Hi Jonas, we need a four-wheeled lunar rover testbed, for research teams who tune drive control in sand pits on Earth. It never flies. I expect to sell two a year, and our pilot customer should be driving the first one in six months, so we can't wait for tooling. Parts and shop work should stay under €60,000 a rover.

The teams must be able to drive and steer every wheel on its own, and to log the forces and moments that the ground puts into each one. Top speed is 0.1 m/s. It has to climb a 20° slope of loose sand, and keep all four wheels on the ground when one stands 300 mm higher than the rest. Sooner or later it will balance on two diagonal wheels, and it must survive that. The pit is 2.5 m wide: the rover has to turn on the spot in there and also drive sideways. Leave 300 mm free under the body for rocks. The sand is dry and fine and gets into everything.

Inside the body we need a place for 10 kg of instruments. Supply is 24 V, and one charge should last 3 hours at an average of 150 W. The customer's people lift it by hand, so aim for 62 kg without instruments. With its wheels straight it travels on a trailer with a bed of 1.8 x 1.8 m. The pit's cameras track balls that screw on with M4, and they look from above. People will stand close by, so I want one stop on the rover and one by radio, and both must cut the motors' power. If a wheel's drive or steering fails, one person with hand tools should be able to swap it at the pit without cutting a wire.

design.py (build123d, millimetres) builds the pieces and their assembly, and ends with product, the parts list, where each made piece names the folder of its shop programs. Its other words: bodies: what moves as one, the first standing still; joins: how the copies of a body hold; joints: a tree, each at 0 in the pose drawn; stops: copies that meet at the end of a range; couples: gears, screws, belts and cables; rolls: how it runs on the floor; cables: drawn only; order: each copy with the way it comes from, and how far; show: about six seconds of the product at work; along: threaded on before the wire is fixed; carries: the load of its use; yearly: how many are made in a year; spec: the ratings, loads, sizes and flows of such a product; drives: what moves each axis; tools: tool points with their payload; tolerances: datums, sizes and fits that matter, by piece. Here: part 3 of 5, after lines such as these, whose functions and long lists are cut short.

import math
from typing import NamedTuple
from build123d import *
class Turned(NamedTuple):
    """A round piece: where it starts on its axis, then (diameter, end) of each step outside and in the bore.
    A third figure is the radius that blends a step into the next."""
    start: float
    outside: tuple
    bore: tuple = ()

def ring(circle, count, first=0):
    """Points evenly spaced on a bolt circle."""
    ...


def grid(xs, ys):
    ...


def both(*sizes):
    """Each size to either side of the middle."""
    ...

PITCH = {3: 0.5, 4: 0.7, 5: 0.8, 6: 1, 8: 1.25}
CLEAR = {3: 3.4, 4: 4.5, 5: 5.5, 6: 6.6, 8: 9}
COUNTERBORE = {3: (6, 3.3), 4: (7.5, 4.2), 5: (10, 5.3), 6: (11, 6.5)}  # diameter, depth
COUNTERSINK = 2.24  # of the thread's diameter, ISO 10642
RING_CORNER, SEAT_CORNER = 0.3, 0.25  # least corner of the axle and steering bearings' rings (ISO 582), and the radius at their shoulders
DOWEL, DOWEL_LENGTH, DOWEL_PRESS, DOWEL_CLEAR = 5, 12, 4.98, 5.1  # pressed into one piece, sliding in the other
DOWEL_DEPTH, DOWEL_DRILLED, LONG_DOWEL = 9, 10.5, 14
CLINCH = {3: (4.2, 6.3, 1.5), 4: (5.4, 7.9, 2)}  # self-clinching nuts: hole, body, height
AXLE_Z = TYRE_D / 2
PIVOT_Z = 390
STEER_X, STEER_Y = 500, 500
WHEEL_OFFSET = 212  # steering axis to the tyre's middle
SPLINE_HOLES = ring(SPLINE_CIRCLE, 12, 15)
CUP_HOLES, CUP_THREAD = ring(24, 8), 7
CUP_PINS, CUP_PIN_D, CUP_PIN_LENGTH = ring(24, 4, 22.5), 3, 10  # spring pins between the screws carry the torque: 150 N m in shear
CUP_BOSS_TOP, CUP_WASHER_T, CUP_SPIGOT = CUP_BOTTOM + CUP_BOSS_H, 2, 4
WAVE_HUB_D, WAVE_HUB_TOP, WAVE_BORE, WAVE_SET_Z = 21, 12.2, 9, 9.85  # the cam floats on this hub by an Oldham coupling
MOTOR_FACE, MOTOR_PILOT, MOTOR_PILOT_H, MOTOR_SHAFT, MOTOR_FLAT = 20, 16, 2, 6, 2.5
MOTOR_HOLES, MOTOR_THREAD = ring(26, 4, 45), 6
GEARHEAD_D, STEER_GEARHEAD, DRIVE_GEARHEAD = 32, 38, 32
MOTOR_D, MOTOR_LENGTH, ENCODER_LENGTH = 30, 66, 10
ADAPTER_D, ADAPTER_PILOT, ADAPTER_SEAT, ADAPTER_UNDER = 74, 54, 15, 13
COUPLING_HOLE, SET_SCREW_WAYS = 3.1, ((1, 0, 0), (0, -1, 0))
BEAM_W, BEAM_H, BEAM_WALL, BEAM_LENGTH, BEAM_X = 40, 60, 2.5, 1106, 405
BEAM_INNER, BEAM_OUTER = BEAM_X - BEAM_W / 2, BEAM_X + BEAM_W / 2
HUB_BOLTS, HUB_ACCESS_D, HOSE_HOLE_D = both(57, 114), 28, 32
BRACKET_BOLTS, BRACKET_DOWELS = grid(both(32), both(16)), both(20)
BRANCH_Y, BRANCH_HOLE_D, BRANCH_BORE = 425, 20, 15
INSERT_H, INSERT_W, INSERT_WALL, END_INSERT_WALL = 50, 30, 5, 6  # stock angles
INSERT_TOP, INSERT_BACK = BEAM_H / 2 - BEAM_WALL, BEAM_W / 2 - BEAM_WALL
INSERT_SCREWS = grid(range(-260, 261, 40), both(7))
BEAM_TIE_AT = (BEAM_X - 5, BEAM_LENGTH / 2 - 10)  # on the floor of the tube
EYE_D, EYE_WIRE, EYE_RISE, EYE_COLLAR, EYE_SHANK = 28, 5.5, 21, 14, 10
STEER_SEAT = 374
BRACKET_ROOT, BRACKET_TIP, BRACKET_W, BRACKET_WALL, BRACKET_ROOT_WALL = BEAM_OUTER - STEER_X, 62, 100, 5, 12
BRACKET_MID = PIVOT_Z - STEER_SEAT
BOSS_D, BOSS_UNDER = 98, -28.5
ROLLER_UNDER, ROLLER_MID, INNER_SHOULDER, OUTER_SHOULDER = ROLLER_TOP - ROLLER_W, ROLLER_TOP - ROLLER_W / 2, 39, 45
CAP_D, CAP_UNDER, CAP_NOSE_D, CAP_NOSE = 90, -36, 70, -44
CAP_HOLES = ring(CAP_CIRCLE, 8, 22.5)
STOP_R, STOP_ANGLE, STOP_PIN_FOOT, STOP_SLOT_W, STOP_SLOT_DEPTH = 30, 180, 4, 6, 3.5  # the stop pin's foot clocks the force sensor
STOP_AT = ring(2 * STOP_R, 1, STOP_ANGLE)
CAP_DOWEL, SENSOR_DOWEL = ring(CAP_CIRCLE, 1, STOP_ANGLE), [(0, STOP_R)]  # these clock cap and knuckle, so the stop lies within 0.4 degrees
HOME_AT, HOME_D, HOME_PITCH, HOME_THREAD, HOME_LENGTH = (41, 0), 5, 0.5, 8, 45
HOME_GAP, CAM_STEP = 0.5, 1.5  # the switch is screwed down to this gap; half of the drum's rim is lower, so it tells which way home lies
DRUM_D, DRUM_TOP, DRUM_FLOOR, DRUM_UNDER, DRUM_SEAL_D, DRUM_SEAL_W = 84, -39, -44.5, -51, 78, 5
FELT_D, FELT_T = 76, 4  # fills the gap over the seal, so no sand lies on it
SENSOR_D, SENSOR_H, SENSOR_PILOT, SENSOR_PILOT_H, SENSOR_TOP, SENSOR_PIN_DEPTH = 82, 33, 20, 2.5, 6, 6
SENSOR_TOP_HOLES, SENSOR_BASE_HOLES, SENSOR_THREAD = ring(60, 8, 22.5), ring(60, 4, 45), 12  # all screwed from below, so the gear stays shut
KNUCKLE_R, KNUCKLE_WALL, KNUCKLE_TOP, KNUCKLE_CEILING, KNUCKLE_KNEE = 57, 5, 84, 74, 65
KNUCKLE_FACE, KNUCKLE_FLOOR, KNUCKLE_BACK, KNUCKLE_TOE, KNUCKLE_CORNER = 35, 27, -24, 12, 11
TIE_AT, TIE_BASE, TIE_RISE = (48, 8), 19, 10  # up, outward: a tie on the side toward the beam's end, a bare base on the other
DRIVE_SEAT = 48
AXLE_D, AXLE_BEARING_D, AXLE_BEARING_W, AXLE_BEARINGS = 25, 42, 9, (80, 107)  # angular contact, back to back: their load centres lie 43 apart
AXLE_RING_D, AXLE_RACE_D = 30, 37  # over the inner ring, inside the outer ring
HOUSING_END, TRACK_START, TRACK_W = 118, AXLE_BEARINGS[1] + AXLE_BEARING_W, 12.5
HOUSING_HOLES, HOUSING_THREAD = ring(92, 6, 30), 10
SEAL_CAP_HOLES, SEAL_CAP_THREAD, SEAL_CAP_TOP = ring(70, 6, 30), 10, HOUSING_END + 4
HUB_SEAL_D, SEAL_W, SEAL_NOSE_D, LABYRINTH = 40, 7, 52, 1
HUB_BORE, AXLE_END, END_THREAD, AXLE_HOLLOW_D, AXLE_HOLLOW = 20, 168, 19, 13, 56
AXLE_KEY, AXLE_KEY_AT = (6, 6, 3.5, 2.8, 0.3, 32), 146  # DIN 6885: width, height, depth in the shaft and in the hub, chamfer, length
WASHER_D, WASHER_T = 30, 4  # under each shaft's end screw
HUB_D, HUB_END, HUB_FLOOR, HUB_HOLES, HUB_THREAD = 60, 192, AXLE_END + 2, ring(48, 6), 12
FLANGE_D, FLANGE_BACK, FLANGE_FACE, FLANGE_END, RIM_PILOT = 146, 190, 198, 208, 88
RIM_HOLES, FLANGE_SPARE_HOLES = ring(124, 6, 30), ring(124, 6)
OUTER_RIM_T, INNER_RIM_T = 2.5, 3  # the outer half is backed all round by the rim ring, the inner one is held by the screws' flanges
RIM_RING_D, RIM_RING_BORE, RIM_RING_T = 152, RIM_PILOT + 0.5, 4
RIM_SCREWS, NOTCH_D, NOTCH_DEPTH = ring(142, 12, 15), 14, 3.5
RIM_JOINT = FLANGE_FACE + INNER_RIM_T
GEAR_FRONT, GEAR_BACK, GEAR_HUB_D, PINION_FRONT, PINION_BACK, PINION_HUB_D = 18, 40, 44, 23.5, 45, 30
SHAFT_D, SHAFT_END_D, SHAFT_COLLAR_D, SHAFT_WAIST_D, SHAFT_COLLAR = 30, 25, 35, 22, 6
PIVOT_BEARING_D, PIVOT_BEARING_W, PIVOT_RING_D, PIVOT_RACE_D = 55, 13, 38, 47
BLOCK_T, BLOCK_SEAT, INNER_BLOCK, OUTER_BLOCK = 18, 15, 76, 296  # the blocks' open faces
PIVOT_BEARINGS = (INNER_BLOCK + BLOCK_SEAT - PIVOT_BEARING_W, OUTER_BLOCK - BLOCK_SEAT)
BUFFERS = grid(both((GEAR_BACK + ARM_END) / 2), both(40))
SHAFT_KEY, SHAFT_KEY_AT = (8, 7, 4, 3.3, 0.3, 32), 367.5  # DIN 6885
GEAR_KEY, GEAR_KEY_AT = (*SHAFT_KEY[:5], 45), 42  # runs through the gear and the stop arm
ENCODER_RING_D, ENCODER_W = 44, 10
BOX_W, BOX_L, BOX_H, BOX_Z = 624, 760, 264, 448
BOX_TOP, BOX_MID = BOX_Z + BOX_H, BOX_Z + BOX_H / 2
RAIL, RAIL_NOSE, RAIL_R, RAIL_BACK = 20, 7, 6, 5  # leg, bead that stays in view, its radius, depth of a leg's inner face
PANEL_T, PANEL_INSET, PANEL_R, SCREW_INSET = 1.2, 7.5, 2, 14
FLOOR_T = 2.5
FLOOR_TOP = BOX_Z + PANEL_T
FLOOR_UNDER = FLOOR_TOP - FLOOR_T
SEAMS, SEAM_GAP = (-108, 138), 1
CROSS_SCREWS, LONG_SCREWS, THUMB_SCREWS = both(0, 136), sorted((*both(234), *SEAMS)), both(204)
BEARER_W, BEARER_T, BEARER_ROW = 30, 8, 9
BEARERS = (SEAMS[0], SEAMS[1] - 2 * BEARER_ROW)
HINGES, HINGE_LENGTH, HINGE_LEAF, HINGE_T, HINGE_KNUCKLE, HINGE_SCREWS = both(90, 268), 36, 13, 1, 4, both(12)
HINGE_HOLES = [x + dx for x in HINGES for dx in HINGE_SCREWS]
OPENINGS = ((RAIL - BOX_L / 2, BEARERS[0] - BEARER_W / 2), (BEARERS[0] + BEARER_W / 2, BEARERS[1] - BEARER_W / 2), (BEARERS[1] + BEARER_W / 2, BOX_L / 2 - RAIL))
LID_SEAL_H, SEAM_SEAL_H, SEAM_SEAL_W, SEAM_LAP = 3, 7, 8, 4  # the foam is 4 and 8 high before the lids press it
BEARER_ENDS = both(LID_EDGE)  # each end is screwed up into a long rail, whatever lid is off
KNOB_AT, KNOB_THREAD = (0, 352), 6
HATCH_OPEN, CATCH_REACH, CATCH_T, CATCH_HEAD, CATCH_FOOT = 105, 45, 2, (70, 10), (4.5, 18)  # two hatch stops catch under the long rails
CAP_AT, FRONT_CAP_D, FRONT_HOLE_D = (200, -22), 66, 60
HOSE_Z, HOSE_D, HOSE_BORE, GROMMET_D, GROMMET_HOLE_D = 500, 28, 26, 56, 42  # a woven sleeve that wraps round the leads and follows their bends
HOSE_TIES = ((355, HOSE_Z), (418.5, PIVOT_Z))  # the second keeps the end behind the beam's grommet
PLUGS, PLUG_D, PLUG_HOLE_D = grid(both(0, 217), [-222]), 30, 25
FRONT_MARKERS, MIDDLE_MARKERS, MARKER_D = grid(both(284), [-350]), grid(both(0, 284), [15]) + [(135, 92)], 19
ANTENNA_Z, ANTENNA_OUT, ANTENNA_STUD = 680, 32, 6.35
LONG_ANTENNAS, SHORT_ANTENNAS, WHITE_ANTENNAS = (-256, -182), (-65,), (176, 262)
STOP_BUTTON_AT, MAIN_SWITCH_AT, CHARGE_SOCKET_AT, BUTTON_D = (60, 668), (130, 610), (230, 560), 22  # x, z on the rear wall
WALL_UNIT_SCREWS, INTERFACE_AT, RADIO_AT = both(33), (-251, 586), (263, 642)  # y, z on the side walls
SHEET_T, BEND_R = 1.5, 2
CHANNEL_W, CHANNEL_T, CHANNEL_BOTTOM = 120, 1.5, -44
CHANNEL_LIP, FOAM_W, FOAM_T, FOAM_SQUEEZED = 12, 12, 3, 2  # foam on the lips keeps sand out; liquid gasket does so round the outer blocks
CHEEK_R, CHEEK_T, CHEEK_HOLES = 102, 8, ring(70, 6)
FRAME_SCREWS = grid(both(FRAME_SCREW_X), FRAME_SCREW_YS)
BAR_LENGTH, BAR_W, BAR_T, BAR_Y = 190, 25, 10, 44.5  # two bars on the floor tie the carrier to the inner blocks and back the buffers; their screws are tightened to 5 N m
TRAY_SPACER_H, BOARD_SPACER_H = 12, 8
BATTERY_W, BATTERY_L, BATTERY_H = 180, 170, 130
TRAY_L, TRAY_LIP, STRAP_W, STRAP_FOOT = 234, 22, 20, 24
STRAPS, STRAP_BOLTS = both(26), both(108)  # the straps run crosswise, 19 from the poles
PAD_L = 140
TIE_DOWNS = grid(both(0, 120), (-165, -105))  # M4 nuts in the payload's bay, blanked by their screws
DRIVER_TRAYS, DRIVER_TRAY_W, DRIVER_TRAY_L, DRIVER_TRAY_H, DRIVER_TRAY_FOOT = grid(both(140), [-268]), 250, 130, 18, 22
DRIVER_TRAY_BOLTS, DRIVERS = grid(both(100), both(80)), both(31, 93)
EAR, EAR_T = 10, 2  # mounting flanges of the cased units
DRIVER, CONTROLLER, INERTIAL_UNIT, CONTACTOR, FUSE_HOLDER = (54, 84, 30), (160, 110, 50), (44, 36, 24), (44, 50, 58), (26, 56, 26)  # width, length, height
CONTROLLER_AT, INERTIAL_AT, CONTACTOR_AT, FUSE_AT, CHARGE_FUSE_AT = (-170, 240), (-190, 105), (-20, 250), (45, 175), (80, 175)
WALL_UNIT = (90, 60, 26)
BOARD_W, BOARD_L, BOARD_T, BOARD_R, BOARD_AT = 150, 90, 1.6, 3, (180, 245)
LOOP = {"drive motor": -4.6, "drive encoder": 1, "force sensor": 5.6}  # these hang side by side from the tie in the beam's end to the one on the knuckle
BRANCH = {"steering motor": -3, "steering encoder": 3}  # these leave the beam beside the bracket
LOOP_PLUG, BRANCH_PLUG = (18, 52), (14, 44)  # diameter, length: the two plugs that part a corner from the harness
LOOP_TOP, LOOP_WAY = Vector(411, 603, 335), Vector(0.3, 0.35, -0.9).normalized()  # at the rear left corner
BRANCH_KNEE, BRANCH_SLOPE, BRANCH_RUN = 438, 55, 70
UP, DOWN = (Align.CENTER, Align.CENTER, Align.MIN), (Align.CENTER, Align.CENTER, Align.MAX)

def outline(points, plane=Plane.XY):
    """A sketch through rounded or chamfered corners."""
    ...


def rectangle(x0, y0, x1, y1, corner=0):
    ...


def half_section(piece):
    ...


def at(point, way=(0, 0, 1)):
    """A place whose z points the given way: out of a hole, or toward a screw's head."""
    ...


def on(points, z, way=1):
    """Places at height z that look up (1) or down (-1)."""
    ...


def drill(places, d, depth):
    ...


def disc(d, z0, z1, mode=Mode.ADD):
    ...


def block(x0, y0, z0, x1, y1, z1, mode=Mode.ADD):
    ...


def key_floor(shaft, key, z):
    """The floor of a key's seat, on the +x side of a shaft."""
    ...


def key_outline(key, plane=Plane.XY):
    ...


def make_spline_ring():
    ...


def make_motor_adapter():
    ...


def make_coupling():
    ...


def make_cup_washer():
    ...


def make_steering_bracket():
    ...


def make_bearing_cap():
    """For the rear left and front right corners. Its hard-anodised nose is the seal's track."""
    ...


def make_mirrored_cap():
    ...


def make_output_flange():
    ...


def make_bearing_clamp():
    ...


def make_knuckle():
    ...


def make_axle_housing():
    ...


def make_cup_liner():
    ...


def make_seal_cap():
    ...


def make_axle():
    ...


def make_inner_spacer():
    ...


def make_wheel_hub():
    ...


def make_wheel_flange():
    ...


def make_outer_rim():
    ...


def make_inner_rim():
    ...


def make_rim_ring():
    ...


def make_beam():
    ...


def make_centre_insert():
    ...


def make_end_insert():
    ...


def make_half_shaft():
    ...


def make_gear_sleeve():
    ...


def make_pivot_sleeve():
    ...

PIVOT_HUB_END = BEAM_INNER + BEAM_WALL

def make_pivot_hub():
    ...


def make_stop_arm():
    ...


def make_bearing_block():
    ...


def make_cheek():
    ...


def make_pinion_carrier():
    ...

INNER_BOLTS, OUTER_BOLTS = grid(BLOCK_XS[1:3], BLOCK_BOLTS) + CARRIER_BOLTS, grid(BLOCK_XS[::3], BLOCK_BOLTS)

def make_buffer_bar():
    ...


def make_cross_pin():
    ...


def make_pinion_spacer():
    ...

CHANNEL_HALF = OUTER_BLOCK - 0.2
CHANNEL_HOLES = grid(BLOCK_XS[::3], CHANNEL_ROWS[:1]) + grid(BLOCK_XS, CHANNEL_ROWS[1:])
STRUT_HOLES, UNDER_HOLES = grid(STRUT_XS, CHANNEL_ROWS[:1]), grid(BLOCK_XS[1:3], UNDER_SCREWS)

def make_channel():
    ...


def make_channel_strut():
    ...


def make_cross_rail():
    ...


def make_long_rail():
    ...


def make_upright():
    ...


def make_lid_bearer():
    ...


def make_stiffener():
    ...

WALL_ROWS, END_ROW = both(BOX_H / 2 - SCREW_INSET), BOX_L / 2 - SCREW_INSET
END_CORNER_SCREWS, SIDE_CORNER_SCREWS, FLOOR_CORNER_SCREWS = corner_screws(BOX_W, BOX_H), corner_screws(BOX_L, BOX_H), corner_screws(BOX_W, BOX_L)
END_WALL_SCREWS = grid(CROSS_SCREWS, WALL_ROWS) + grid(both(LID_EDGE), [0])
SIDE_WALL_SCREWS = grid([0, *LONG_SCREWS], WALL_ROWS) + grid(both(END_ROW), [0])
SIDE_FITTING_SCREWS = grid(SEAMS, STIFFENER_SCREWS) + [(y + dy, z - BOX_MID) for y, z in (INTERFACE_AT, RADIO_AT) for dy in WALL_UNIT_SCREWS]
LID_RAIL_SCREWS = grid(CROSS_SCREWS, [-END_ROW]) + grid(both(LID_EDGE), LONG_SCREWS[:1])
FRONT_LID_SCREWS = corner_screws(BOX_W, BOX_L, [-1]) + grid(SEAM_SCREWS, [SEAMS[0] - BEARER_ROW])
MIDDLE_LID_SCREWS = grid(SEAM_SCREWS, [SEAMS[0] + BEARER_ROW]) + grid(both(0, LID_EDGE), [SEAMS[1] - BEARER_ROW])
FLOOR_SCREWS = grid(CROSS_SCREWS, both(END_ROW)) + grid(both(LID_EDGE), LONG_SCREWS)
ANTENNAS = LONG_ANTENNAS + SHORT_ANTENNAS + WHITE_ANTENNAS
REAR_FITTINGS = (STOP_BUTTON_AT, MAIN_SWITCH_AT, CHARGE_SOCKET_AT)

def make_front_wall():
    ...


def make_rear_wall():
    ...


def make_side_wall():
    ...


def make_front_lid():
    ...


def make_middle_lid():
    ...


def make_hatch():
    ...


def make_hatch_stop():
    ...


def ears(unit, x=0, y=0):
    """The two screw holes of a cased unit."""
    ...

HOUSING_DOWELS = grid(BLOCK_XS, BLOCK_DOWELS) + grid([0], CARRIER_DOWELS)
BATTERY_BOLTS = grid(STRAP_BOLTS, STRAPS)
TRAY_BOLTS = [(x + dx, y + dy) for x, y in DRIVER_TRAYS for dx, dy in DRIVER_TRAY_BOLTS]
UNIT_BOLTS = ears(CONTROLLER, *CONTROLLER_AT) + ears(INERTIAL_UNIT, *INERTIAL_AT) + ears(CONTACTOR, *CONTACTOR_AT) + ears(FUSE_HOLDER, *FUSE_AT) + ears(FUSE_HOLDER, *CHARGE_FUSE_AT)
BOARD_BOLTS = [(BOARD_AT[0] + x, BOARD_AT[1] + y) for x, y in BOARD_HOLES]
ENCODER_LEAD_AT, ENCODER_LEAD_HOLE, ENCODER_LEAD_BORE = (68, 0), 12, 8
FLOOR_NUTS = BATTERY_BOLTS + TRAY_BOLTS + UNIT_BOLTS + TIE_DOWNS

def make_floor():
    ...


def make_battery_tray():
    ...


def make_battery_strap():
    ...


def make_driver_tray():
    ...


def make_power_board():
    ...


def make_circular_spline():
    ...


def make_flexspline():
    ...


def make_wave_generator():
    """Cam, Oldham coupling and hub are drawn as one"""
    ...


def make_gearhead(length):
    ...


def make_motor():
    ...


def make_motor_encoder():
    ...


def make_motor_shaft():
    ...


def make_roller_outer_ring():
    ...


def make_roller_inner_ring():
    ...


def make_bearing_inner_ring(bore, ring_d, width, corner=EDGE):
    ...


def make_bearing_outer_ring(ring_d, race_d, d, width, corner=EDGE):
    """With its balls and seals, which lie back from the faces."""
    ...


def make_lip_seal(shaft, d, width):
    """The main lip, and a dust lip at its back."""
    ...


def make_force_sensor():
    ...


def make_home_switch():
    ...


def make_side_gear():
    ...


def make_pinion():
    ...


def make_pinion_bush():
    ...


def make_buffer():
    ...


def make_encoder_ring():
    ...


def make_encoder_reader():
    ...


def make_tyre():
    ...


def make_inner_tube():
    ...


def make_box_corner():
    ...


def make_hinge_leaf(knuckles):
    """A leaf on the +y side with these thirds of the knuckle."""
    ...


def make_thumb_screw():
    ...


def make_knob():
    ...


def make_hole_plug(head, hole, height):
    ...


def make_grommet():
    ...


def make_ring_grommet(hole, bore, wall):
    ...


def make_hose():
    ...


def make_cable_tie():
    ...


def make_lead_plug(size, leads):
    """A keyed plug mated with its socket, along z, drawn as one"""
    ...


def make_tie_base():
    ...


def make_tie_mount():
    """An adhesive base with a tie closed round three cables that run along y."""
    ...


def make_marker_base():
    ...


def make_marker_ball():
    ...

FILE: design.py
def make_antenna(d, tip):
    """On an SMA bulkhead with an elbow: z out of the wall, y up."""
    with BuildPart() as part:
        disc(ANTENNA_STUD, -9, 0)
        disc(10, 0, ANTENNA_OUT + 5)
        with BuildSketch(Plane.XY.offset(ANTENNA_OUT)):
            with BuildLine():
                Polyline((0, tip - ANTENNA_Z), (0, 0), (d / 2, 0), (d / 2 - 0.5, tip - ANTENNA_Z - 2), (d / 4, tip - ANTENNA_Z), close=True)
            make_face()
        revolve(axis=Axis((0, 0, ANTENNA_OUT), (0, 1, 0)))
    return part.part


def make_panel_nut(thread, flats, height):
    with BuildPart() as part:
        with BuildSketch():
            RegularPolygon(flats / 2, 6, major_radius=False)
            Circle(thread / 2, mode=Mode.SUBTRACT)
        extrude(amount=height)
    return part.part


BUTTON_COLLAR, BUTTON_COLLAR_H, BUTTON_NECK, CONTACTS_DEPTH = 29.5, 11, 13, 47
TERMINAL_X, TERMINAL_Z = 7, 13  # each contact joins a terminal to the one under it


def make_button_body():
    """Collar and threaded neck of a 22 mm panel device."""
    with BuildPart() as part:
        disc(BUTTON_COLLAR, 0, BUTTON_COLLAR_H)
        fillet(part.edges().group_by(Axis.Z)[-1], 1.2)
        disc(BUTTON_D, -BUTTON_NECK, 0)
    return part.part


def make_button_contacts(poles, terminal_d):
    with BuildPart() as part:
        extrude(outline(rectangle(-15, -19, 15, 19, 2), Plane.XY.offset(-CONTACTS_DEPTH)), CONTACTS_DEPTH - BUTTON_NECK)
        drill(on(grid(poles, both(TERMINAL_Z)), -CONTACTS_DEPTH, -1), terminal_d, 2)  # terminal screws
    return part.part


def make_mushroom():
    with BuildPart() as part:
        revolve(outline([(0, 0), (9, 0), (9, 9), (20, 9, 1.5), (20, 28, 9), (0, 28)], Plane.XZ), Axis.Z)
    return part.part


def make_switch_knob():
    with BuildPart() as part:
        disc(26, 0, 5)
        extrude(outline(rectangle(-4, -18, 4, 18, 3), Plane.XY.offset(5)), 15)
    return part.part


SOCKET_FLANGE, SOCKET_NOSE = 4, 12


def make_charge_socket():
    """The live contacts are sleeves that lie deep in the insulator's holes."""
    with BuildPart() as part:
        disc(BUTTON_COLLAR, 0, SOCKET_FLANGE)
        disc(BUTTON_D, -BUTTON_NECK, SOCKET_NOSE)
        drill(on(ring(9, 3), SOCKET_NOSE), 2.5, SOCKET_NOSE)
        block(-1, BUTTON_D / 2 - 1.5, SOCKET_FLANGE + 2, 1, BUTTON_D, SOCKET_NOSE, Mode.SUBTRACT)  # keyway
    return part.part


def make_rubber_cap(d, height, hole=0):
    """Stretched over a stud, pole or socket of this size; the hole lets the leads out."""
    with BuildPart() as part:
        disc(d + 4, 0, height + 2)
        fillet(part.edges().group_by(Axis.Z)[-1], 1.5)
        disc(0.96 * d, 0, height, Mode.SUBTRACT)
        if hole:
            Hole(hole / 2)
    return part.part


# ---------------------------------------------------------------- bought: electrics

POLES = grid(both(77), [62])
POLE_D, POLE_H = 14, 10


def make_battery():
    with BuildPart() as part:
        Box(BATTERY_W, BATTERY_L, BATTERY_H, align=UP)
        fillet(part.edges(), 4)
        with Locations(*on(POLES, BATTERY_H)):
            Cylinder(POLE_D / 2, POLE_H, align=UP)
    return part.part


def make_lid_seal(opening):
    """A foam strip stuck round an opening of the top frame, as the lid presses it."""
    (y0, y1), x = opening, BOX_W / 2 - RAIL
    with BuildPart() as part:
        block(-x, y0, -LID_SEAL_H, x, y1, 0)
        block(FOAM_T - x, y0 + FOAM_T, -LID_SEAL_H, x - FOAM_T, y1 - FOAM_T, 0, Mode.SUBTRACT)
    return part.part


def make_hatch_seal():
    """Its strip at the hinges bridges the seam, and is cut down where the hatch stops pass."""
    x, y, clear = BOX_W / 2 - RAIL, OPENINGS[2][0], HINGES[-1] - HINGE_LENGTH / 2 - 0.5
    with BuildPart() as part:
        add(make_lid_seal(OPENINGS[2]))
        block(-x, y, -LID_SEAL_H, x, y + SEAM_LAP, 0)
        block(-clear, y, -SEAM_SEAL_H, clear, y + SEAM_SEAL_W, 0)
    return part.part


def make_foam_strip(length, width):
    with BuildPart() as part:
        Box(length, width, FOAM_T, align=UP)
    return part.part

def cased(unit):
    """A case on a base plate with two ears."""
    width, length, height = unit
    extrude(outline(rectangle(-width / 2, -length / 2 - EAR, width / 2, length / 2 + EAR, 3)), EAR_T)
    extrude(outline(rectangle(-width / 2, -length / 2, width / 2, length / 2, 3), Plane.XY.offset(EAR_T)), height - EAR_T)
    drill(on(ears(unit), EAR_T), CLEAR[4], EAR_T)


SOCKET_H = 8


def sockets(points, z, width, length):
    """Keyed sockets that stand on a case."""
    with Locations(*on(points, z)):
        Box(width, length, SOCKET_H, align=UP)
    with Locations(*on(points, z + SOCKET_H)):
        Box(width - 2, length - 2, 1.5, align=DOWN, mode=Mode.SUBTRACT)


DRIVER_SOCKETS = {"supply": (-13, 30), "bus": (13, 30), "logic": (0, 10), "motor": (-13, -10), "encoder": (13, -10)}


def make_driver():
    with BuildPart() as part:
        cased(DRIVER)
        sockets(DRIVER_SOCKETS.values(), DRIVER[2], 20, 11)
    return part.part


CONTROLLER_SOCKETS = grid(both(0, 30, 60), [-42])


def make_controller():
    with BuildPart() as part:
        cased(CONTROLLER)
        with Locations(*on(grid(range(-70, 71, 10), [14]), CONTROLLER[2])):  # cooling fins
            Box(2, 76, SOCKET_H, align=UP)
        sockets(CONTROLLER_SOCKETS, CONTROLLER[2], 22, 12)
    return part.part


def make_inertial_unit():
    with BuildPart() as part:
        cased(INERTIAL_UNIT)
        sockets([(0, 0)], INERTIAL_UNIT[2], 16, 9)
    return part.part


CONTACTOR_STUDS, CONTACTOR_COIL, FUSE_STUDS, STUD_D = grid(both(12), [-10]), (0, 15), grid([0], both(18)), 10


def make_contactor():
    with BuildPart() as part:
        cased(CONTACTOR)
        with Locations(*on(CONTACTOR_STUDS, CONTACTOR[2])):
            Cylinder(STUD_D / 2, SOCKET_H, align=UP)
        sockets([CONTACTOR_COIL], CONTACTOR[2], 14, 8)
    return part.part


def make_fuse_holder():
    with BuildPart() as part:
        cased(FUSE_HOLDER)
        with Locations(*on(FUSE_STUDS, FUSE_HOLDER[2])):
            Cylinder(STUD_D / 2, SOCKET_H, align=UP)
    return part.part


WALL_UNIT_THREAD, WALL_SOCKETS = 10, both(10, 30)


def make_wall_unit():
    """Case of a radio or a force sensor interface, screwed to the wall from outside."""
    width, length, height = WALL_UNIT
    with BuildPart() as part:
        extrude(outline(rectangle(-width / 2, -length / 2, width / 2, length / 2, 4)), height)
        sockets(grid(WALL_SOCKETS, [0]), height, 14, 10)
        drill(on(grid(WALL_UNIT_SCREWS, [0]), 0, -1), 3, WALL_UNIT_THREAD)
    return part.part


# ---------------------------------------------------------------- bought: fasteners

CAP_HEAD = {3: (5.5, 2.5), 4: (7, 3), 5: (8.5, 4), 6: (10, 5), 8: (13, 6)}  # ISO 4762: diameter, key
BUTTON_HEAD = {3: (5.7, 1.65, 2), 4: (7.6, 2.2, 2.5), 5: (9.5, 2.75, 3), 8: (14, 4.4, 5)}  # ISO 7380: diameter, height, key


def screw(head, size, length, key, top):
    """A shank under this half section of a head, with a hexagon socket."""
    with BuildPart() as part:
        revolve(outline([(0, -length), (size / 2, -length, -0.6 * PITCH[size]), *head, (0, top)], Plane.XZ), Axis.Z)
        with BuildSketch(Plane.XY.offset(top)):
            RegularPolygon(key / 2, 6, major_radius=False)
        extrude(amount=-0.4 * size, mode=Mode.SUBTRACT)
    return part.part


def make_cap_screw(size, length):
    d, key = CAP_HEAD[size]
    return screw([(size / 2, 0), (d / 2, 0), (d / 2, size, -0.1 * size)], size, length, key, size)


def make_button_screw(size, length):
    d, height, key = BUTTON_HEAD[size]
    return screw([(size / 2, 0), (d / 2, 0), (d / 2, 0.2 * height), (0.4 * d, 0.7 * height), (0.25 * d, height)], size, length, key, height)


def make_flanged_button_screw(size, length, flange):
    d, height, key = BUTTON_HEAD[size]
    return screw([(size / 2, 0), (flange / 2, 0), (flange / 2, 0.35 * height), (d / 2, 0.35 * height), (0.4 * d, 0.75 * height), (0.25 * d, height)], size, length, key, height)


def make_countersunk_screw(size, length):
    return screw([(size / 2, (1 - COUNTERSINK) * size / 2), (COUNTERSINK * size / 2, 0)], size, length, 2 * size / 3, 0)


def make_set_screw(size, length):
    return screw([(size / 2, 0)], size, length, size / 2, 0)


def make_flange_bolt(size, length, flats, height, flange):
    with BuildPart() as part:
        with BuildSketch():
            RegularPolygon(flats / 2, 6, major_radius=False)
        extrude(amount=height)
        revolve(outline([(flats / 2, height), (flats, height), (flats, height - 0.3 * flats)], Plane.XZ), Axis.Z, mode=Mode.SUBTRACT)
        revolve(outline([(0, 0), (flange / 2, 0), (flange / 2, 1.2), (flats / 2 - 0.5, 2.4), (0, 2.4)], Plane.XZ), Axis.Z)
        disc(size, -length, 0)
        chamfer(part.faces().sort_by(Axis.Z)[0].edges(), 0.6)
    return part.part


def make_clinch_nut(size):
    hole, body, height = CLINCH[size]
    with BuildPart() as part:
        disc(body, 0, height)
        disc(hole, -0.9, 0)
        Hole(size / 2)
    return part.part


def make_dowel(d, length):
    with BuildPart() as part:
        revolve(half_section(Turned(0, ((d, length),))), Axis.Z)
    return part.part


def make_spring_pin():
    """ISO 8752, as it sits in its hole."""
    with BuildPart() as part:
        Cylinder(CUP_PIN_D / 2, CUP_PIN_LENGTH, align=DOWN)
        chamfer(part.edges().filter_by(GeomType.CIRCLE), 0.3)
        Hole(CUP_PIN_D / 2 - 0.6)
        block(0, -0.2, -CUP_PIN_LENGTH, CUP_PIN_D, 0.2, 0, Mode.SUBTRACT)
    return part.part


def make_sleeve(bore, d, length):
    with BuildPart() as part:
        disc(d, 0, length)
        Hole(bore / 2)
    return part.part


def make_key(key):
    with BuildPart() as part:
        extrude(key_outline(key), key[1])
        chamfer(part.edges().filter_by(Plane.XY), key[4])
    return part.part


def make_eye_bolt():
    with BuildPart() as part:
        revolve(outline([(0, -EYE_SHANK), (3, -EYE_SHANK, -0.6), (3, 0), (EYE_COLLAR / 2, 0), (EYE_COLLAR / 2, 4), (2, EYE_RISE - EYE_D / 2 + 3), (0, EYE_RISE - EYE_D / 2 + 3)], Plane.XZ), Axis.Z)
        with Locations(Location((0, 0, EYE_RISE), (90, 0, 0))):
            Torus((EYE_D - EYE_WIRE) / 2, EYE_WIRE / 2)
    return part.part


# ---------------------------------------------------------------- where things stand

SIDES = {"left": 1, "right": -1}
CORNER_NAMES = [f"{end} {side}" for side in SIDES for end in ("front", "rear")]
CORNER_SIGNS = [(s, t) for s in SIDES.values() for t in (-1, 1)]
OUTWARD = {1: Rot(0, 0, 0), -1: Rot(0, 0, 180)}
CROSSWISE = Location(Plane.YZ)
STEERS = [Pos(s * STEER_X, t * STEER_Y, STEER_SEAT) * OUTWARD[s] for s, t in CORNER_SIGNS]
AXLES = [Pos(s * STEER_X, t * STEER_Y, AXLE_Z) * OUTWARD[s] * CROSSWISE for s, t in CORNER_SIGNS]
DRIVES = [axle * Pos(0, 0, DRIVE_SEAT) * Rot(180, 0, 0) for axle in AXLES]
UNITS = STEERS + DRIVES
WHEELS = [axle * Rot(0, 0, turn) for axle, turn in zip(AXLES, (-120, 0, 120, 60))]
PIVOTS = [Pos(0, 0, PIVOT_Z) * OUTWARD[s] * CROSSWISE for s in SIDES.values()]
BEAMS = [pivot * Pos(0, 0, BEAM_X) for pivot in PIVOTS]
INNER_BLOCKS = [pivot * Pos(0, 0, INNER_BLOCK) * Rot(0, 180, 0) for pivot in PIVOTS]
OUTER_BLOCKS = [pivot * Pos(0, 0, OUTER_BLOCK) for pivot in PIVOTS]
PINIONS = [Location(Plane((0, 0, PIVOT_Z), x_dir=(1, 0, 0), z_dir=(0, t, 0))) for t in (-1, 1)]
BOX_CORNERS = [(s, t, u) for u in (-1, 1) for s in (-1, 1) for t in (-1, 1)]
LID_Z, HINGE_Z = BOX_TOP - PANEL_T, BOX_TOP
TRAY_Z, BOARD_Z = FLOOR_TOP + TRAY_SPACER_H, FLOOR_TOP + BOARD_SPACER_H
DRIVER_Z = FLOOR_TOP + DRIVER_TRAY_H
DRIVER_PLACES = [(x + dx, y) for x, y in DRIVER_TRAYS[::-1] for dx in DRIVERS[::1 if x < 0 else -1]]
DRIVER_BOLTS = [hole for x, y in DRIVER_PLACES for hole in ears(DRIVER, x, y)]
ALL_MARKERS = FRONT_MARKERS + MIDDLE_MARKERS
BATTERY_TOP, HINGE_AXIS = TRAY_Z + SHEET_T + BATTERY_H, (0, SEAMS[1], HINGE_Z + HINGE_KNUCKLE / 2)
HATCH_SCREWS = grid(HINGE_HOLES, [SEAMS[1] + BEARER_ROW])
HINGE_NUTS = [Location((x, y, LID_Z - CATCH_T * (abs(x) > THUMB_SCREWS[-1])), (180, 0, 0)) for x, y in HATCH_SCREWS]
STUDS = [(x + dx, y + dy, FLOOR_TOP + unit[2]) for (x, y), unit, studs in ((FUSE_AT, FUSE_HOLDER, FUSE_STUDS), (CHARGE_FUSE_AT, FUSE_HOLDER, FUSE_STUDS),
                                                                            (CONTACTOR_AT, CONTACTOR, CONTACTOR_STUDS)) for dx, dy in studs]
BRANCH_WAY = Vector(1, 0, 0).rotate(Axis.Y, BRANCH_SLOPE)
LOOP_PLUG_AT = Plane(LOOP_TOP + LOOP_WAY * (LOOP_PLUG[1] / 2 + 2), x_dir=LOOP_WAY.cross(Vector(1, 0, 0)).cross(LOOP_WAY), z_dir=LOOP_WAY)
BRANCH_PLUG_AT = Plane(BRANCH_WAY * BRANCH_RUN / 2 + (BRANCH_KNEE, BRANCH_Y, PIVOT_Z), x_dir=BRANCH_WAY.rotate(Axis.Y, -90), z_dir=BRANCH_WAY)


def spread(frames, places):
    """Each place in each frame."""
    return [frame * place for frame in frames for place in places]


def lifted(frames, *heights):
    return spread(frames, [Pos(0, 0, z) for z in heights])


def at_corners(place):
    """A place at the rear left corner, and its mirror images."""
    return [Location(Plane(*(Vector(s * v.X, t * v.Y, v.Z) for v in (place.origin, place.x_dir, place.z_dir)))) for s, t in CORNER_SIGNS]


def box_corner(s, t, u):
    ways = [Vector(-s, 0, 0), Vector(0, -t, 0)]
    return Location(Plane((s * BOX_W / 2, t * BOX_L / 2, BOX_MID + u * BOX_H / 2), x_dir=ways[s * t * u > 0], z_dir=(0, 0, -u)))


def box_edge(origin, along, first, second):
    """A rail along an edge of the box; its legs reach in along first and second."""
    along, first, second = Vector(along), Vector(first), Vector(second)
    return Location(Plane(origin, x_dir=along, z_dir=second if along.cross(first).dot(second) > 0 else first))


def on_front(points):
    return [at((x, -BOX_L / 2, BOX_MID + z), (0, -1, 0)) for x, z in points]


def on_rear(points, depth=0, way=1):
    return [Location(Plane((x, BOX_L / 2 - depth, z), x_dir=(-way, 0, 0), z_dir=(0, way, 0))) for x, z in points]


def on_sides(points, depth=0, way=1):
    return [Location(Plane((s * (BOX_W / 2 - depth), y, z), x_dir=(0, 1, 0), z_dir=(s * way, 0, 0))) for s in SIDES.values() for y, z in points]


def on_channel(points):
    return [at((x, t * CHANNEL_W / 2, PIVOT_Z + CHANNEL_BOTTOM + z), (0, t, 0)) for t in (-1, 1) for x, z in points]


def raised(points):
    return [(x, BOX_MID + z) for x, z in points]


if __name__ == "__main__":
    def each(shape, places):
        return [place * shape for place in places]

    m3x6, m3x10, m4x6, m4x8 = make_button_screw(3, 6), make_button_screw(3, 10), make_button_screw(4, 6), make_button_screw(4, 8)
    m5x10, m6x20, clinch_nut, tie_mount = make_button_screw(5, 10), make_cap_screw(6, 20), make_clinch_nut(4), make_tie_mount()
    m3x12, m4x12, m5x12, m5x16, m8x20 = make_cap_screw(3, 12), make_cap_screw(4, 12), make_cap_screw(5, 12), make_cap_screw(5, 16), make_cap_screw(8, 20)
    dowel, end_washer, end_screw = make_dowel(DOWEL, DOWEL_LENGTH), make_sleeve(8.4, WASHER_D, WASHER_T), make_button_screw(8, 20)
    long_dowel, spring_pin = make_dowel(DOWEL, LONG_DOWEL), make_spring_pin()
    shaft_ends = on([(0, 0)], GEAR_FRONT, -1) + on([(0, 0)], PIVOT_HUB_END)
    hinges = on(grid(HINGES, SEAMS[1:]), HINGE_Z)
    assembly = Compound(children=[
        # box
        Pos(0, 0, FLOOR_UNDER) * make_floor(),  # Floor-1
        *each(make_box_corner(), [box_corner(*signs) for signs in BOX_CORNERS]),  # Box corner
        *each(make_cross_rail(), [box_edge((0, t * BOX_L / 2, BOX_MID + u * BOX_H / 2), (1, 0, 0), (0, -t, 0), (0, 0, -u)) for u in (-1, 1) for t in (-1, 1)]),  # Cross rail
        *each(make_long_rail(), [box_edge((s * BOX_W / 2, 0, BOX_MID + u * BOX_H / 2), (0, 1, 0), (-s, 0, 0), (0, 0, -u)) for u in (-1, 1) for s in (-1, 1)]),  # Long rail
        *each(make_upright(), [box_edge((s * BOX_W / 2, t * BOX_L / 2, BOX_MID), (0, 0, 1), (-s, 0, 0), (0, -t, 0)) for s in (-1, 1) for t in (-1, 1)]),  # Upright
        *each(make_lid_bearer(), on(grid([0], BEARERS), LID_Z)),  # Lid bearer
        *each(make_sleeve(3.2, 7, 0.5), on(grid(BEARER_ENDS, BEARERS), LID_Z - BEARER_T, -1)),  # Bearer washer
        *each(make_cap_screw(3, 8), on(grid(BEARER_ENDS, BEARERS), LID_Z - BEARER_T - 0.5, -1)),  # Bearer screw
        Pos(0, PANEL_T - BOX_L / 2, BOX_MID) * Rot(90, 0, 0) * make_front_wall(),  # Front wall-1
        Pos(0, BOX_L / 2, BOX_MID) * Rot(90, 0, 0) * make_rear_wall(),  # Rear wall-1
        *each(make_side_wall(), [Pos(x, 0, BOX_MID) * CROSSWISE for x in (BOX_W / 2 - PANEL_T, -BOX_W / 2)]),  # Side wall
        *each(make_stiffener(), [place * Rot(0, 0, 90) for place in on_sides(raised(grid(SEAMS, [0])), PANEL_T)]),  # Wall stiffener
        Pos(0, 0, LID_Z) * make_front_lid(),  # Front lid-1
        Pos(0, 0, LID_Z) * make_middle_lid(),  # Middle lid-1
        Pos(0, 0, LID_Z) * make_hatch(),  # Hatch-1
        Pos(0, 0, LID_Z) * make_lid_seal(OPENINGS[0]),  # Front seal-1
        Pos(0, 0, LID_Z) * make_lid_seal(OPENINGS[1]),  # Middle seal-1
        Pos(0, 0, LID_Z) * make_hatch_seal(),  # Hatch seal-1
        *each(make_button_screw(3, 12), on(FLOOR_CORNER_SCREWS, FLOOR_UNDER, -1)),  # Floor corner screw
        *each(m3x6, on(FLOOR_SCREWS, FLOOR_UNDER, -1)),  # Floor screw
        *each(m3x10, on_front(END_CORNER_SCREWS) + on_rear(raised(END_CORNER_SCREWS))),  # End corner screw
        *each(m3x6, on_front(END_WALL_SCREWS) + on_rear(raised(END_WALL_SCREWS))),  # End wall screw
        *each(m3x10, on_sides(raised(SIDE_CORNER_SCREWS))),  # Side corner screw
        *each(m3x6, on_sides(raised(SIDE_WALL_SCREWS))),  # Side wall screw
        *each(m3x6, on_sides(raised(SIDE_FITTING_SCREWS))),  # Fitting screw
        *each(m3x6, on(LID_RAIL_SCREWS, BOX_TOP)),  # Lid rail screw
        *each(m3x10, on(FRONT_LID_SCREWS + MIDDLE_LID_SCREWS, BOX_TOP)),  # Lid screw
        *each(make_hinge_leaf((-1, 1)), [place * Rot(0, 0, 180) for place in hinges]),  # Hinge fixed leaf
        *each(make_hinge_leaf((0,)), hinges),  # Hinge hatch leaf
        *each(m3x10, on(grid(HINGE_HOLES, [SEAMS[1] - BEARER_ROW]), HINGE_Z + HINGE_T)),  # Hinge screw
        *each(make_button_screw(3, 8), on(HATCH_SCREWS, HINGE_Z + HINGE_T)),  # Hatch screw
        *each(make_hatch_stop(), [Pos(x, 0, 0) * Pos(HINGE_AXIS) for x in HINGES[::3]]),  # Hatch stop
        *each(make_panel_nut(3, 5.5, 2.4), HINGE_NUTS),  # Hinge nut
        Pos(*KNOB_AT, BOX_TOP) * make_knob(),  # Hatch knob-1
        on([KNOB_AT], LID_Z, -1)[0] * m3x6,  # Knob screw-1
        *each(make_thumb_screw(), on(grid(THUMB_SCREWS, [END_ROW]), BOX_TOP)),  # Thumb screw
        *each(make_hole_plug(PLUG_D, PLUG_HOLE_D, 3), on(PLUGS, BOX_TOP)),  # Lid plug
        on_front([CAP_AT])[0] * make_hole_plug(FRONT_CAP_D, FRONT_HOLE_D, 2.5),  # Front cap-1
        *each(make_grommet(), on_sides([(0, HOSE_Z)])),  # Hose grommet
        *each(make_hose(), OUTWARD.values()),  # Hose
        *each(make_cable_tie(), spread(OUTWARD.values(), [Pos(x, 0, z) * CROSSWISE for x, z in HOSE_TIES])),  # Hose tie
        Pos(*ENCODER_LEAD_AT, FLOOR_TOP) * make_ring_grommet(ENCODER_LEAD_HOLE, ENCODER_LEAD_BORE, FLOOR_T),  # Floor grommet-1
        *each(make_marker_base(), on(ALL_MARKERS, BOX_TOP)),  # Marker base
        *each(make_marker_ball(), on(ALL_MARKERS, BOX_TOP)),  # Marker ball
        *each(m4x6, on(ALL_MARKERS, LID_Z, -1)),  # Marker screw
        *each(make_antenna(10, 768), on_rear(grid(LONG_ANTENNAS, [ANTENNA_Z]))),  # Long antenna
        *each(make_antenna(9, 746), on_rear(grid(SHORT_ANTENNAS, [ANTENNA_Z]))),  # Short antenna
        *each(make_antenna(7, 753), on_rear(grid(WHITE_ANTENNAS, [ANTENNA_Z]))),  # White antenna
        *each(make_panel_nut(ANTENNA_STUD, 10, 2.5), on_rear(grid(ANTENNAS, [ANTENNA_Z]), PANEL_T, -1)),  # Antenna nut
        # electrics
        on_rear([STOP_BUTTON_AT])[0] * make_button_body(),  # Emergency stop body-1
        on_rear([STOP_BUTTON_AT], -BUTTON_COLLAR_H)[0] * make_mushroom(),  # Emergency stop head-1
        on_rear([STOP_BUTTON_AT])[0] * make_button_contacts(both(TERMINAL_X), 6),  # Emergency stop contacts-1
        on_rear([MAIN_SWITCH_AT])[0] * make_button_body(),  # Main switch body-1
        on_rear([MAIN_SWITCH_AT], -BUTTON_COLLAR_H)[0] * make_switch_knob(),  # Main switch knob-1
        on_rear([MAIN_SWITCH_AT])[0] * make_button_contacts([0], 10),  # Main switch contacts-1
        on_rear([CHARGE_SOCKET_AT])[0] * make_charge_socket(),  # Charge socket-1
        on_rear([CHARGE_SOCKET_AT], -SOCKET_FLANGE)[0] * make_rubber_cap(BUTTON_D, SOCKET_NOSE - SOCKET_FLANGE),  # Socket cap-1
        *each(make_panel_nut(BUTTON_D, 27, 5), on_rear(REAR_FITTINGS, PANEL_T, -1)),  # Panel nut
        Pos(0, 0, TRAY_Z) * make_battery_tray(),  # Battery tray-1
        Pos(0, 0, TRAY_Z + SHEET_T) * make_battery(),  # Battery-1
        *each(make_rubber_cap(POLE_D, POLE_H, 9), on(POLES, BATTERY_TOP)),  # Pole cap
        *each(make_battery_strap(), [Pos(0, y, TRAY_Z + SHEET_T) * Rot(0, 0, 90) for y in STRAPS]),  # Battery strap
        *each(make_foam_strip(PAD_L, STRAP_W), on(grid([0], STRAPS), BATTERY_TOP + FOAM_SQUEEZED, -1)),  # Battery pad
        *each(make_sleeve(4.3, 10, TRAY_SPACER_H), on(BATTERY_BOLTS, FLOOR_TOP)),  # Tray spacer
        *each(make_cap_screw(4, 20), on(BATTERY_BOLTS, TRAY_Z + 2 * SHEET_T)),  # Battery screw
        *each(make_driver_tray(), on(DRIVER_TRAYS, FLOOR_TOP)),  # Driver tray
        *each(make_driver(), on(DRIVER_PLACES, DRIVER_Z)),  # Motor driver
        *each(m4x6, on(DRIVER_BOLTS, DRIVER_Z + EAR_T)),  # Driver screw
        *each(clinch_nut, on(DRIVER_BOLTS, DRIVER_Z - SHEET_T, -1)),  # Driver nut
        Pos(*CONTROLLER_AT, FLOOR_TOP) * make_controller(),  # Controller-1
        Pos(*INERTIAL_AT, FLOOR_TOP) * make_inertial_unit(),  # Inertial unit-1
        Pos(*CONTACTOR_AT, FLOOR_TOP) * make_contactor(),  # Contactor-1
        Pos(*FUSE_AT, FLOOR_TOP) * make_fuse_holder(),  # Main fuse-1
        Pos(*CHARGE_FUSE_AT, FLOOR_TOP) * make_fuse_holder(),  # Charge fuse-1
        *each(make_rubber_cap(STUD_D, SOCKET_H, 5), [Pos(stud) for stud in STUDS]),  # Stud cap
        *each(m4x8, on(TRAY_BOLTS, FLOOR_TOP + SHEET_T) + on(UNIT_BOLTS, FLOOR_TOP + EAR_T)),  # Unit screw
        *each(m4x8, on(TIE_DOWNS, FLOOR_TOP)),  # Payload screw
        *each(clinch_nut, on(FLOOR_NUTS, FLOOR_UNDER, -1)),  # Floor nut
        Pos(*BOARD_AT, BOARD_Z) * make_power_board(),  # Power board-1
        *each(make_sleeve(3.2, 6, BOARD_SPACER_H), on(BOARD_BOLTS, FLOOR_TOP)),  # Board spacer
        *each(make_cap_screw(3, 14), on(BOARD_BOLTS, BOARD_Z + BOARD_T)),  # Board screw
        *each(make_clinch_nut(3), on(BOARD_BOLTS, FLOOR_UNDER, -1)),  # Board nut
        *each(make_wall_unit(), on_sides([INTERFACE_AT], PANEL_T, -1)),  # Force sensor interface
        on_sides([RADIO_AT], PANEL_T, -1)[0] * make_wall_unit(),  # Radio stop receiver-1
        on_sides([RADIO_AT], PANEL_T, -1)[1] * make_wall_unit(),  # Data radio-1
        # centre housing
        Pos(0, 0, PIVOT_Z + CHANNEL_BOTTOM) * make_channel(),  # Housing channel-1
        *each(make_foam_strip(2 * CHANNEL_HALF, FOAM_W), on(grid([0], both((CHANNEL_W + FOAM_W) / 2 - CHANNEL_T)), FLOOR_UNDER - FOAM_SQUEEZED)),  # Channel seal
        *each(m5x10, on_channel(CHANNEL_HOLES)),  # Channel screw
        *each(make_channel_strut(), [at((x, 0, PIVOT_Z + CHANNEL_BOTTOM + z), (0, 1, 0)) for x, z in STRUT_HOLES]),  # Channel strut
        *each(m5x10, on_channel(STRUT_HOLES)),  # Strut screw
        *each(m5x10, on(UNDER_HOLES, PIVOT_Z + CHANNEL_BOTTOM, -1)),  # Underside screw
        *each(make_bearing_block(), INNER_BLOCKS + OUTER_BLOCKS),  # Bearing block
        *each(m5x12, on(OUTER_BOLTS, FLOOR_TOP)),  # Block screw
        *each(make_buffer_bar(), [turn * Pos(0, BAR_Y, FLOOR_TOP + BAR_T) for turn in OUTWARD.values()]),  # Buffer bar
        *each(m5x16, on(INNER_BOLTS, FLOOR_TOP + BAR_T - COUNTERBORE[5][1])),  # Bar screw
        *each(dowel, on(HOUSING_DOWELS, FLOOR_TOP, -1)),  # Block dowel
        *each(make_cheek(), OUTER_BLOCKS),  # Cheek
        *each(m5x12, spread(OUTER_BLOCKS, on(CHEEK_HOLES, CHEEK_T - COUNTERBORE[5][1]))),  # Cheek screw
        *each(m3x12, on(FRAME_SCREWS, BOX_Z + RAIL_BACK)),  # Frame screw
        *each(make_lip_seal(SHAFT_COLLAR_D, PIVOT_RACE_D, SEAL_W), lifted(OUTER_BLOCKS, CHEEK_T - SEAL_W)),  # Pivot seal
        *each(make_bearing_outer_ring(PIVOT_RING_D, PIVOT_RACE_D, PIVOT_BEARING_D, PIVOT_BEARING_W), lifted(PIVOTS, *PIVOT_BEARINGS)),  # Pivot bearing outer ring
        PIVOTS[0] * make_pinion_carrier(),  # Pinion carrier-1
        PINIONS[0] * make_cross_pin(),  # Cross pin-1
        PINIONS[0] * make_pinion_spacer(),  # Pinion spacer-1
        *each(make_pinion(), PINIONS),  # Bevel pinion
        *each(make_pinion_bush(), lifted(PINIONS, PINION_BACK)),  # Pinion bush
        *each(make_buffer(), on(BUFFERS, FLOOR_UNDER)),  # Rocker buffer
        INNER_BLOCKS[0] * make_encoder_reader(),  # Rocker encoder reader-1
        *each(m5x12, spread(INNER_BLOCKS[:1], on(CHEEK_HOLES[1:3], ENCODER_W - COUNTERBORE[5][1]))),  # Reader screw
        # rockers
        INNER_BLOCKS[0] * Pos(0, 0, 0.5) * make_encoder_ring(),  # Rocker encoder ring-1
        *each(make_half_shaft(), PIVOTS),  # Half shaft
        *each(make_bearing_inner_ring(SHAFT_D, PIVOT_RING_D, PIVOT_BEARING_W), lifted(PIVOTS, *PIVOT_BEARINGS)),  # Pivot bearing inner ring
        *each(make_key(GEAR_KEY), spread(PIVOTS, [key_floor(SHAFT_END_D, GEAR_KEY, GEAR_KEY_AT).location])),  # Gear key
        *each(make_key(SHAFT_KEY), spread(PIVOTS, [key_floor(SHAFT_END_D, SHAFT_KEY, SHAFT_KEY_AT).location])),  # Shaft key
        *each(make_side_gear(), PIVOTS),  # Bevel gear
        *each(make_stop_arm(), PIVOTS),  # Stop arm
        *each(make_gear_sleeve(), PIVOTS),  # Gear sleeve
        *each(make_pivot_sleeve(), PIVOTS),  # Pivot sleeve
        *each(make_pivot_hub(), PIVOTS),  # Pivot hub
        *each(end_washer, spread(PIVOTS, shaft_ends)),  # Shaft washer
        *each(end_screw, lifted(spread(PIVOTS, shaft_ends), WASHER_T)),  # Shaft screw
        *each(make_beam(), BEAMS),  # Rocker beam
        *each(make_ring_grommet(BRANCH_HOLE_D, BRANCH_BORE, BEAM_WALL), [at((s * BEAM_OUTER, t * BRANCH_Y, PIVOT_Z), (s, 0, 0)) for s, t in CORNER_SIGNS]),  # Beam grommet
        *each(make_ring_grommet(HOSE_HOLE_D, HOSE_D, BEAM_WALL), lifted(PIVOTS, BEAM_OUTER)),  # Pivot grommet
        *each(make_lead_plug(LOOP_PLUG, LOOP), at_corners(LOOP_PLUG_AT)),  # Wheel plug
        *each(make_lead_plug(BRANCH_PLUG, BRANCH), at_corners(BRANCH_PLUG_AT)),  # Steering plug
        *each(make_centre_insert(), [beam * Pos(0, INSERT_TOP, -INSERT_BACK) * Rot(0, 0, 180) for beam in BEAMS]),  # Centre insert
        *each(make_countersunk_screw(3, 8), spread(BEAMS, [at((x, BEAM_H / 2, z), (0, 1, 0)) for x, z in INSERT_SCREWS])),  # Insert screw
        *each(m8x20, spread(BEAMS, on(grid(HUB_BOLTS, [0]), INSERT_WALL - INSERT_BACK))),  # Beam screw
        *each(make_end_insert(), [axle * Pos(0, PIVOT_Z - AXLE_Z + INSERT_TOP, BRACKET_ROOT - BEAM_WALL) * Rot(180, 0, 0) for axle in AXLES]),  # End insert
        *each(tie_mount, on([(s * BEAM_TIE_AT[0], t * BEAM_TIE_AT[1]) for s, t in CORNER_SIGNS], PIVOT_Z - INSERT_TOP)),  # Beam tie mount
        *each(make_eye_bolt(), [Pos(s * BEAM_X, t * STEER_Y, PIVOT_Z + BEAM_H / 2) * Rot(0, 0, 60) for s, t in CORNER_SIGNS]),  # Eye bolt
        # steering joints
        *each(make_steering_bracket(), STEERS),  # Steering bracket
        *each(m6x20, spread(STEERS, [at((BRACKET_ROOT - BEAM_WALL - END_INSERT_WALL, y, BRACKET_MID + z), (-1, 0, 0)) for y, z in BRACKET_BOLTS])),  # Bracket screw
        *each(dowel, spread(STEERS, [at((BRACKET_ROOT - BEAM_WALL - 1, y, BRACKET_MID), (1, 0, 0)) for y in BRACKET_DOWELS])),  # Bracket dowel
        *each(make_roller_outer_ring(), lifted(STEERS, ROLLER_UNDER)),  # Steering bearing outer ring

        *each(make_roller_inner_ring(), lifted(STEERS, ROLLER_UNDER)),  # Steering bearing inner ring
        *each(long_dowel, spread(STEERS, on(CAP_DOWEL, BOSS_UNDER + DOWEL_DEPTH, -1))),  # Cap dowel
        *each(make_bearing_cap(), STEERS[1:3]),  # Bearing cap
        *each(make_mirrored_cap(), STEERS[::3]),  # Mirrored bearing cap
        *each(make_cap_screw(4, 10), spread(STEERS, on(CAP_HOLES, CAP_UNDER + COUNTERBORE[4][1], -1))),  # Bearing cap screw
        *each(make_sleeve(CAP_NOSE_D, FELT_D, FELT_T), lifted(STEERS, CAP_UNDER - FELT_T)),  # Felt ring
        *each(make_home_switch(), spread(STEERS, on([HOME_AT], DRUM_TOP + HOME_GAP))),  # Home switch
        *each(make_bearing_clamp(), STEERS),  # Bearing clamp
        *each(make_output_flange(), STEERS),  # Output flange
        *each(make_lip_seal(CAP_NOSE_D, DRUM_SEAL_D, DRUM_SEAL_W), lifted(STEERS, DRUM_FLOOR)),  # Steering seal
        *each(long_dowel, spread(STEERS, on(STOP_AT, DRUM_UNDER - STOP_PIN_FOOT))),  # Stop pin
        *each(m4x12, spread(STEERS, on(SENSOR_TOP_HOLES, DRUM_UNDER - SENSOR_TOP, -1))),  # Output flange screw
        *each(make_force_sensor(), lifted(STEERS, DRUM_UNDER - SENSOR_H)),  # Force sensor
        *each(make_cap_screw(6, 30), spread(STEERS, on(SENSOR_BASE_HOLES, AXLE_Z + KNUCKLE_CEILING - STEER_SEAT, -1))),  # Sensor screw
        *each(long_dowel, spread(STEERS, on(SENSOR_DOWEL, DRUM_UNDER - SENSOR_H - DOWEL_DEPTH))),  # Sensor dowel
        *each(make_knuckle(), AXLES),  # Knuckle
        *each(tie_mount, [at((s * (STEER_X + TIE_AT[1]), t * (STEER_Y + KNUCKLE_R), AXLE_Z + TIE_AT[0]), (0, t, 0)) for s, t in CORNER_SIGNS]),  # Tie mount
        *each(make_tie_base(), [at((s * (STEER_X + TIE_AT[1]), t * (STEER_Y - KNUCKLE_R), AXLE_Z + TIE_AT[0]), (0, -t, 0)) for s, t in CORNER_SIGNS]),  # Tie base
        # gear units: four steer, four drive
        *each(make_circular_spline(), UNITS),  # Circular spline
        *each(make_flexspline(), UNITS),  # Flexspline
        *each(make_wave_generator(), UNITS),  # Wave generator
        *each(spring_pin, spread(STEERS, on(CUP_PINS, CUP_BOSS_TOP))),  # Steering cup pin
        *each(spring_pin, spread(DRIVES, on(CUP_PINS, CUP_BOSS_TOP))),  # Drive cup pin
        *each(make_cup_washer(), lifted(UNITS, CUP_BOSS_TOP)),  # Cup washer
        *each(m3x12, spread(STEERS, on(CUP_HOLES, CUP_BOSS_TOP + CUP_WASHER_T))),  # Steering cup screw
        *each(m3x12, spread(DRIVES, on(CUP_HOLES, CUP_BOSS_TOP + CUP_WASHER_T))),  # Drive cup screw
        *each(make_spline_ring(), UNITS),  # Spline ring
        *each(make_motor_adapter(), UNITS),  # Motor adapter
        *each(make_cap_screw(3, 25), spread(UNITS, on(SPLINE_HOLES, MOTOR_FACE))),  # Spline screw
        *each(make_coupling(), UNITS),  # Coupling
        *each(make_set_screw(3, 8), spread(UNITS, [at(Vector(way) * (r + 8) + (0, 0, WAVE_SET_Z), way) for way, r in zip(SET_SCREW_WAYS, (MOTOR_FLAT, MOTOR_SHAFT / 2))])),  # Set screw
        *each(make_gearhead(STEER_GEARHEAD), lifted(STEERS, MOTOR_FACE)),  # Steering gearhead
        *each(make_gearhead(DRIVE_GEARHEAD), lifted(DRIVES, MOTOR_FACE)),  # Drive gearhead
        *each(make_motor_shaft(), STEERS),  # Steering motor shaft
        *each(make_motor_shaft(), DRIVES),  # Drive motor shaft
        *each(make_motor(), lifted(STEERS, MOTOR_FACE + STEER_GEARHEAD)),  # Steering motor
        *each(make_motor(), lifted(DRIVES, MOTOR_FACE + DRIVE_GEARHEAD)),  # Drive motor
        *each(make_motor_encoder(), lifted(STEERS, MOTOR_FACE + STEER_GEARHEAD + MOTOR_LENGTH)),  # Steering encoder
        *each(make_motor_encoder(), lifted(DRIVES, MOTOR_FACE + DRIVE_GEARHEAD + MOTOR_LENGTH)),  # Drive encoder
        *each(make_cap_screw(3, 8), spread(UNITS, on(MOTOR_HOLES, ADAPTER_UNDER + COUNTERBORE[3][1], -1))),  # Motor screw
        # wheel drives
        *each(make_axle_housing(), AXLES),  # Axle housing
        *each(make_cup_liner(), AXLES),  # Cup liner
        *each(m5x16, spread(AXLES, on(HOUSING_HOLES, KNUCKLE_FLOOR, -1))),  # Housing screw
        *each(make_bearing_outer_ring(AXLE_RING_D, AXLE_RACE_D, AXLE_BEARING_D, AXLE_BEARING_W, RING_CORNER), lifted(AXLES, *AXLE_BEARINGS)),  # Axle bearing outer ring
        *each(make_bearing_inner_ring(AXLE_D, AXLE_RING_D, AXLE_BEARING_W, RING_CORNER), lifted(AXLES, *AXLE_BEARINGS)),  # Axle bearing inner ring
        *each(make_inner_spacer(), AXLES),  # Inner spacer
        *each(make_seal_cap(), AXLES),  # Seal cap
        *each(m4x12, spread(AXLES, on(SEAL_CAP_HOLES, SEAL_CAP_TOP))),  # Seal cap screw
        *each(make_lip_seal(AXLE_RING_D, HUB_SEAL_D, SEAL_W), lifted(AXLES, HOUSING_END)),  # Hub seal
        *each(make_bearing_inner_ring(AXLE_D, AXLE_RING_D, TRACK_W), lifted(AXLES, TRACK_START)),  # Seal track
        *each(make_axle(), AXLES),  # Axle
        *each(make_key(AXLE_KEY), spread(AXLES, [key_floor(HUB_BORE, AXLE_KEY, AXLE_KEY_AT).location])),  # Axle key
        *each(make_wheel_hub(), AXLES),  # Wheel hub
        *each(end_washer, lifted(AXLES, HUB_FLOOR)),  # Axle washer
        *each(end_screw, lifted(AXLES, HUB_FLOOR + WASHER_T)),  # Axle screw
        # wheels
        *each(make_wheel_flange(), WHEELS),  # Wheel flange
        *each(m6x20, spread(AXLES, on(HUB_HOLES, FLANGE_END - COUNTERBORE[6][1]))),  # Wheel flange screw
        *each(make_inner_rim(), [wheel * Pos(0, 0, RIM_JOINT) * Rot(180, 0, 0) for wheel in WHEELS]),  # Inner rim
        *each(make_outer_rim(), lifted(WHEELS, RIM_JOINT)),  # Outer rim
        *each(make_rim_ring(), lifted(WHEELS, RIM_JOINT + OUTER_RIM_T)),  # Rim ring
        *each(make_flanged_button_screw(5, 10, 11.8), spread(WHEELS, on(RIM_SCREWS, FLANGE_FACE, -1))),  # Rim screw
        *each(make_flange_bolt(8, 20, 13, 8, 18), spread(WHEELS, on(RIM_HOLES, RIM_JOINT + OUTER_RIM_T + RIM_RING_T))),  # Wheel bolt
        *each(make_tyre(), lifted(WHEELS, WHEEL_OFFSET)),  # Tyre
        *each(make_inner_tube(), lifted(WHEELS, WHEEL_OFFSET)),  # Inner tube
    ])


# ---------------------------------------------------------------- pieces

ALLOY, SHEET, STRONG_ALLOY, STAINLESS = "aluminium 6061-T6", "aluminium 5052-H32", "aluminium 7075-T6", "stainless steel 303"
SILVER, PANEL_FINISH, BLACK, BRIGHT, RIM_PAINT = "anodised aluminium", "anodised aluminium", "black anodised", "stainless steel", "#b4bec6 paint"
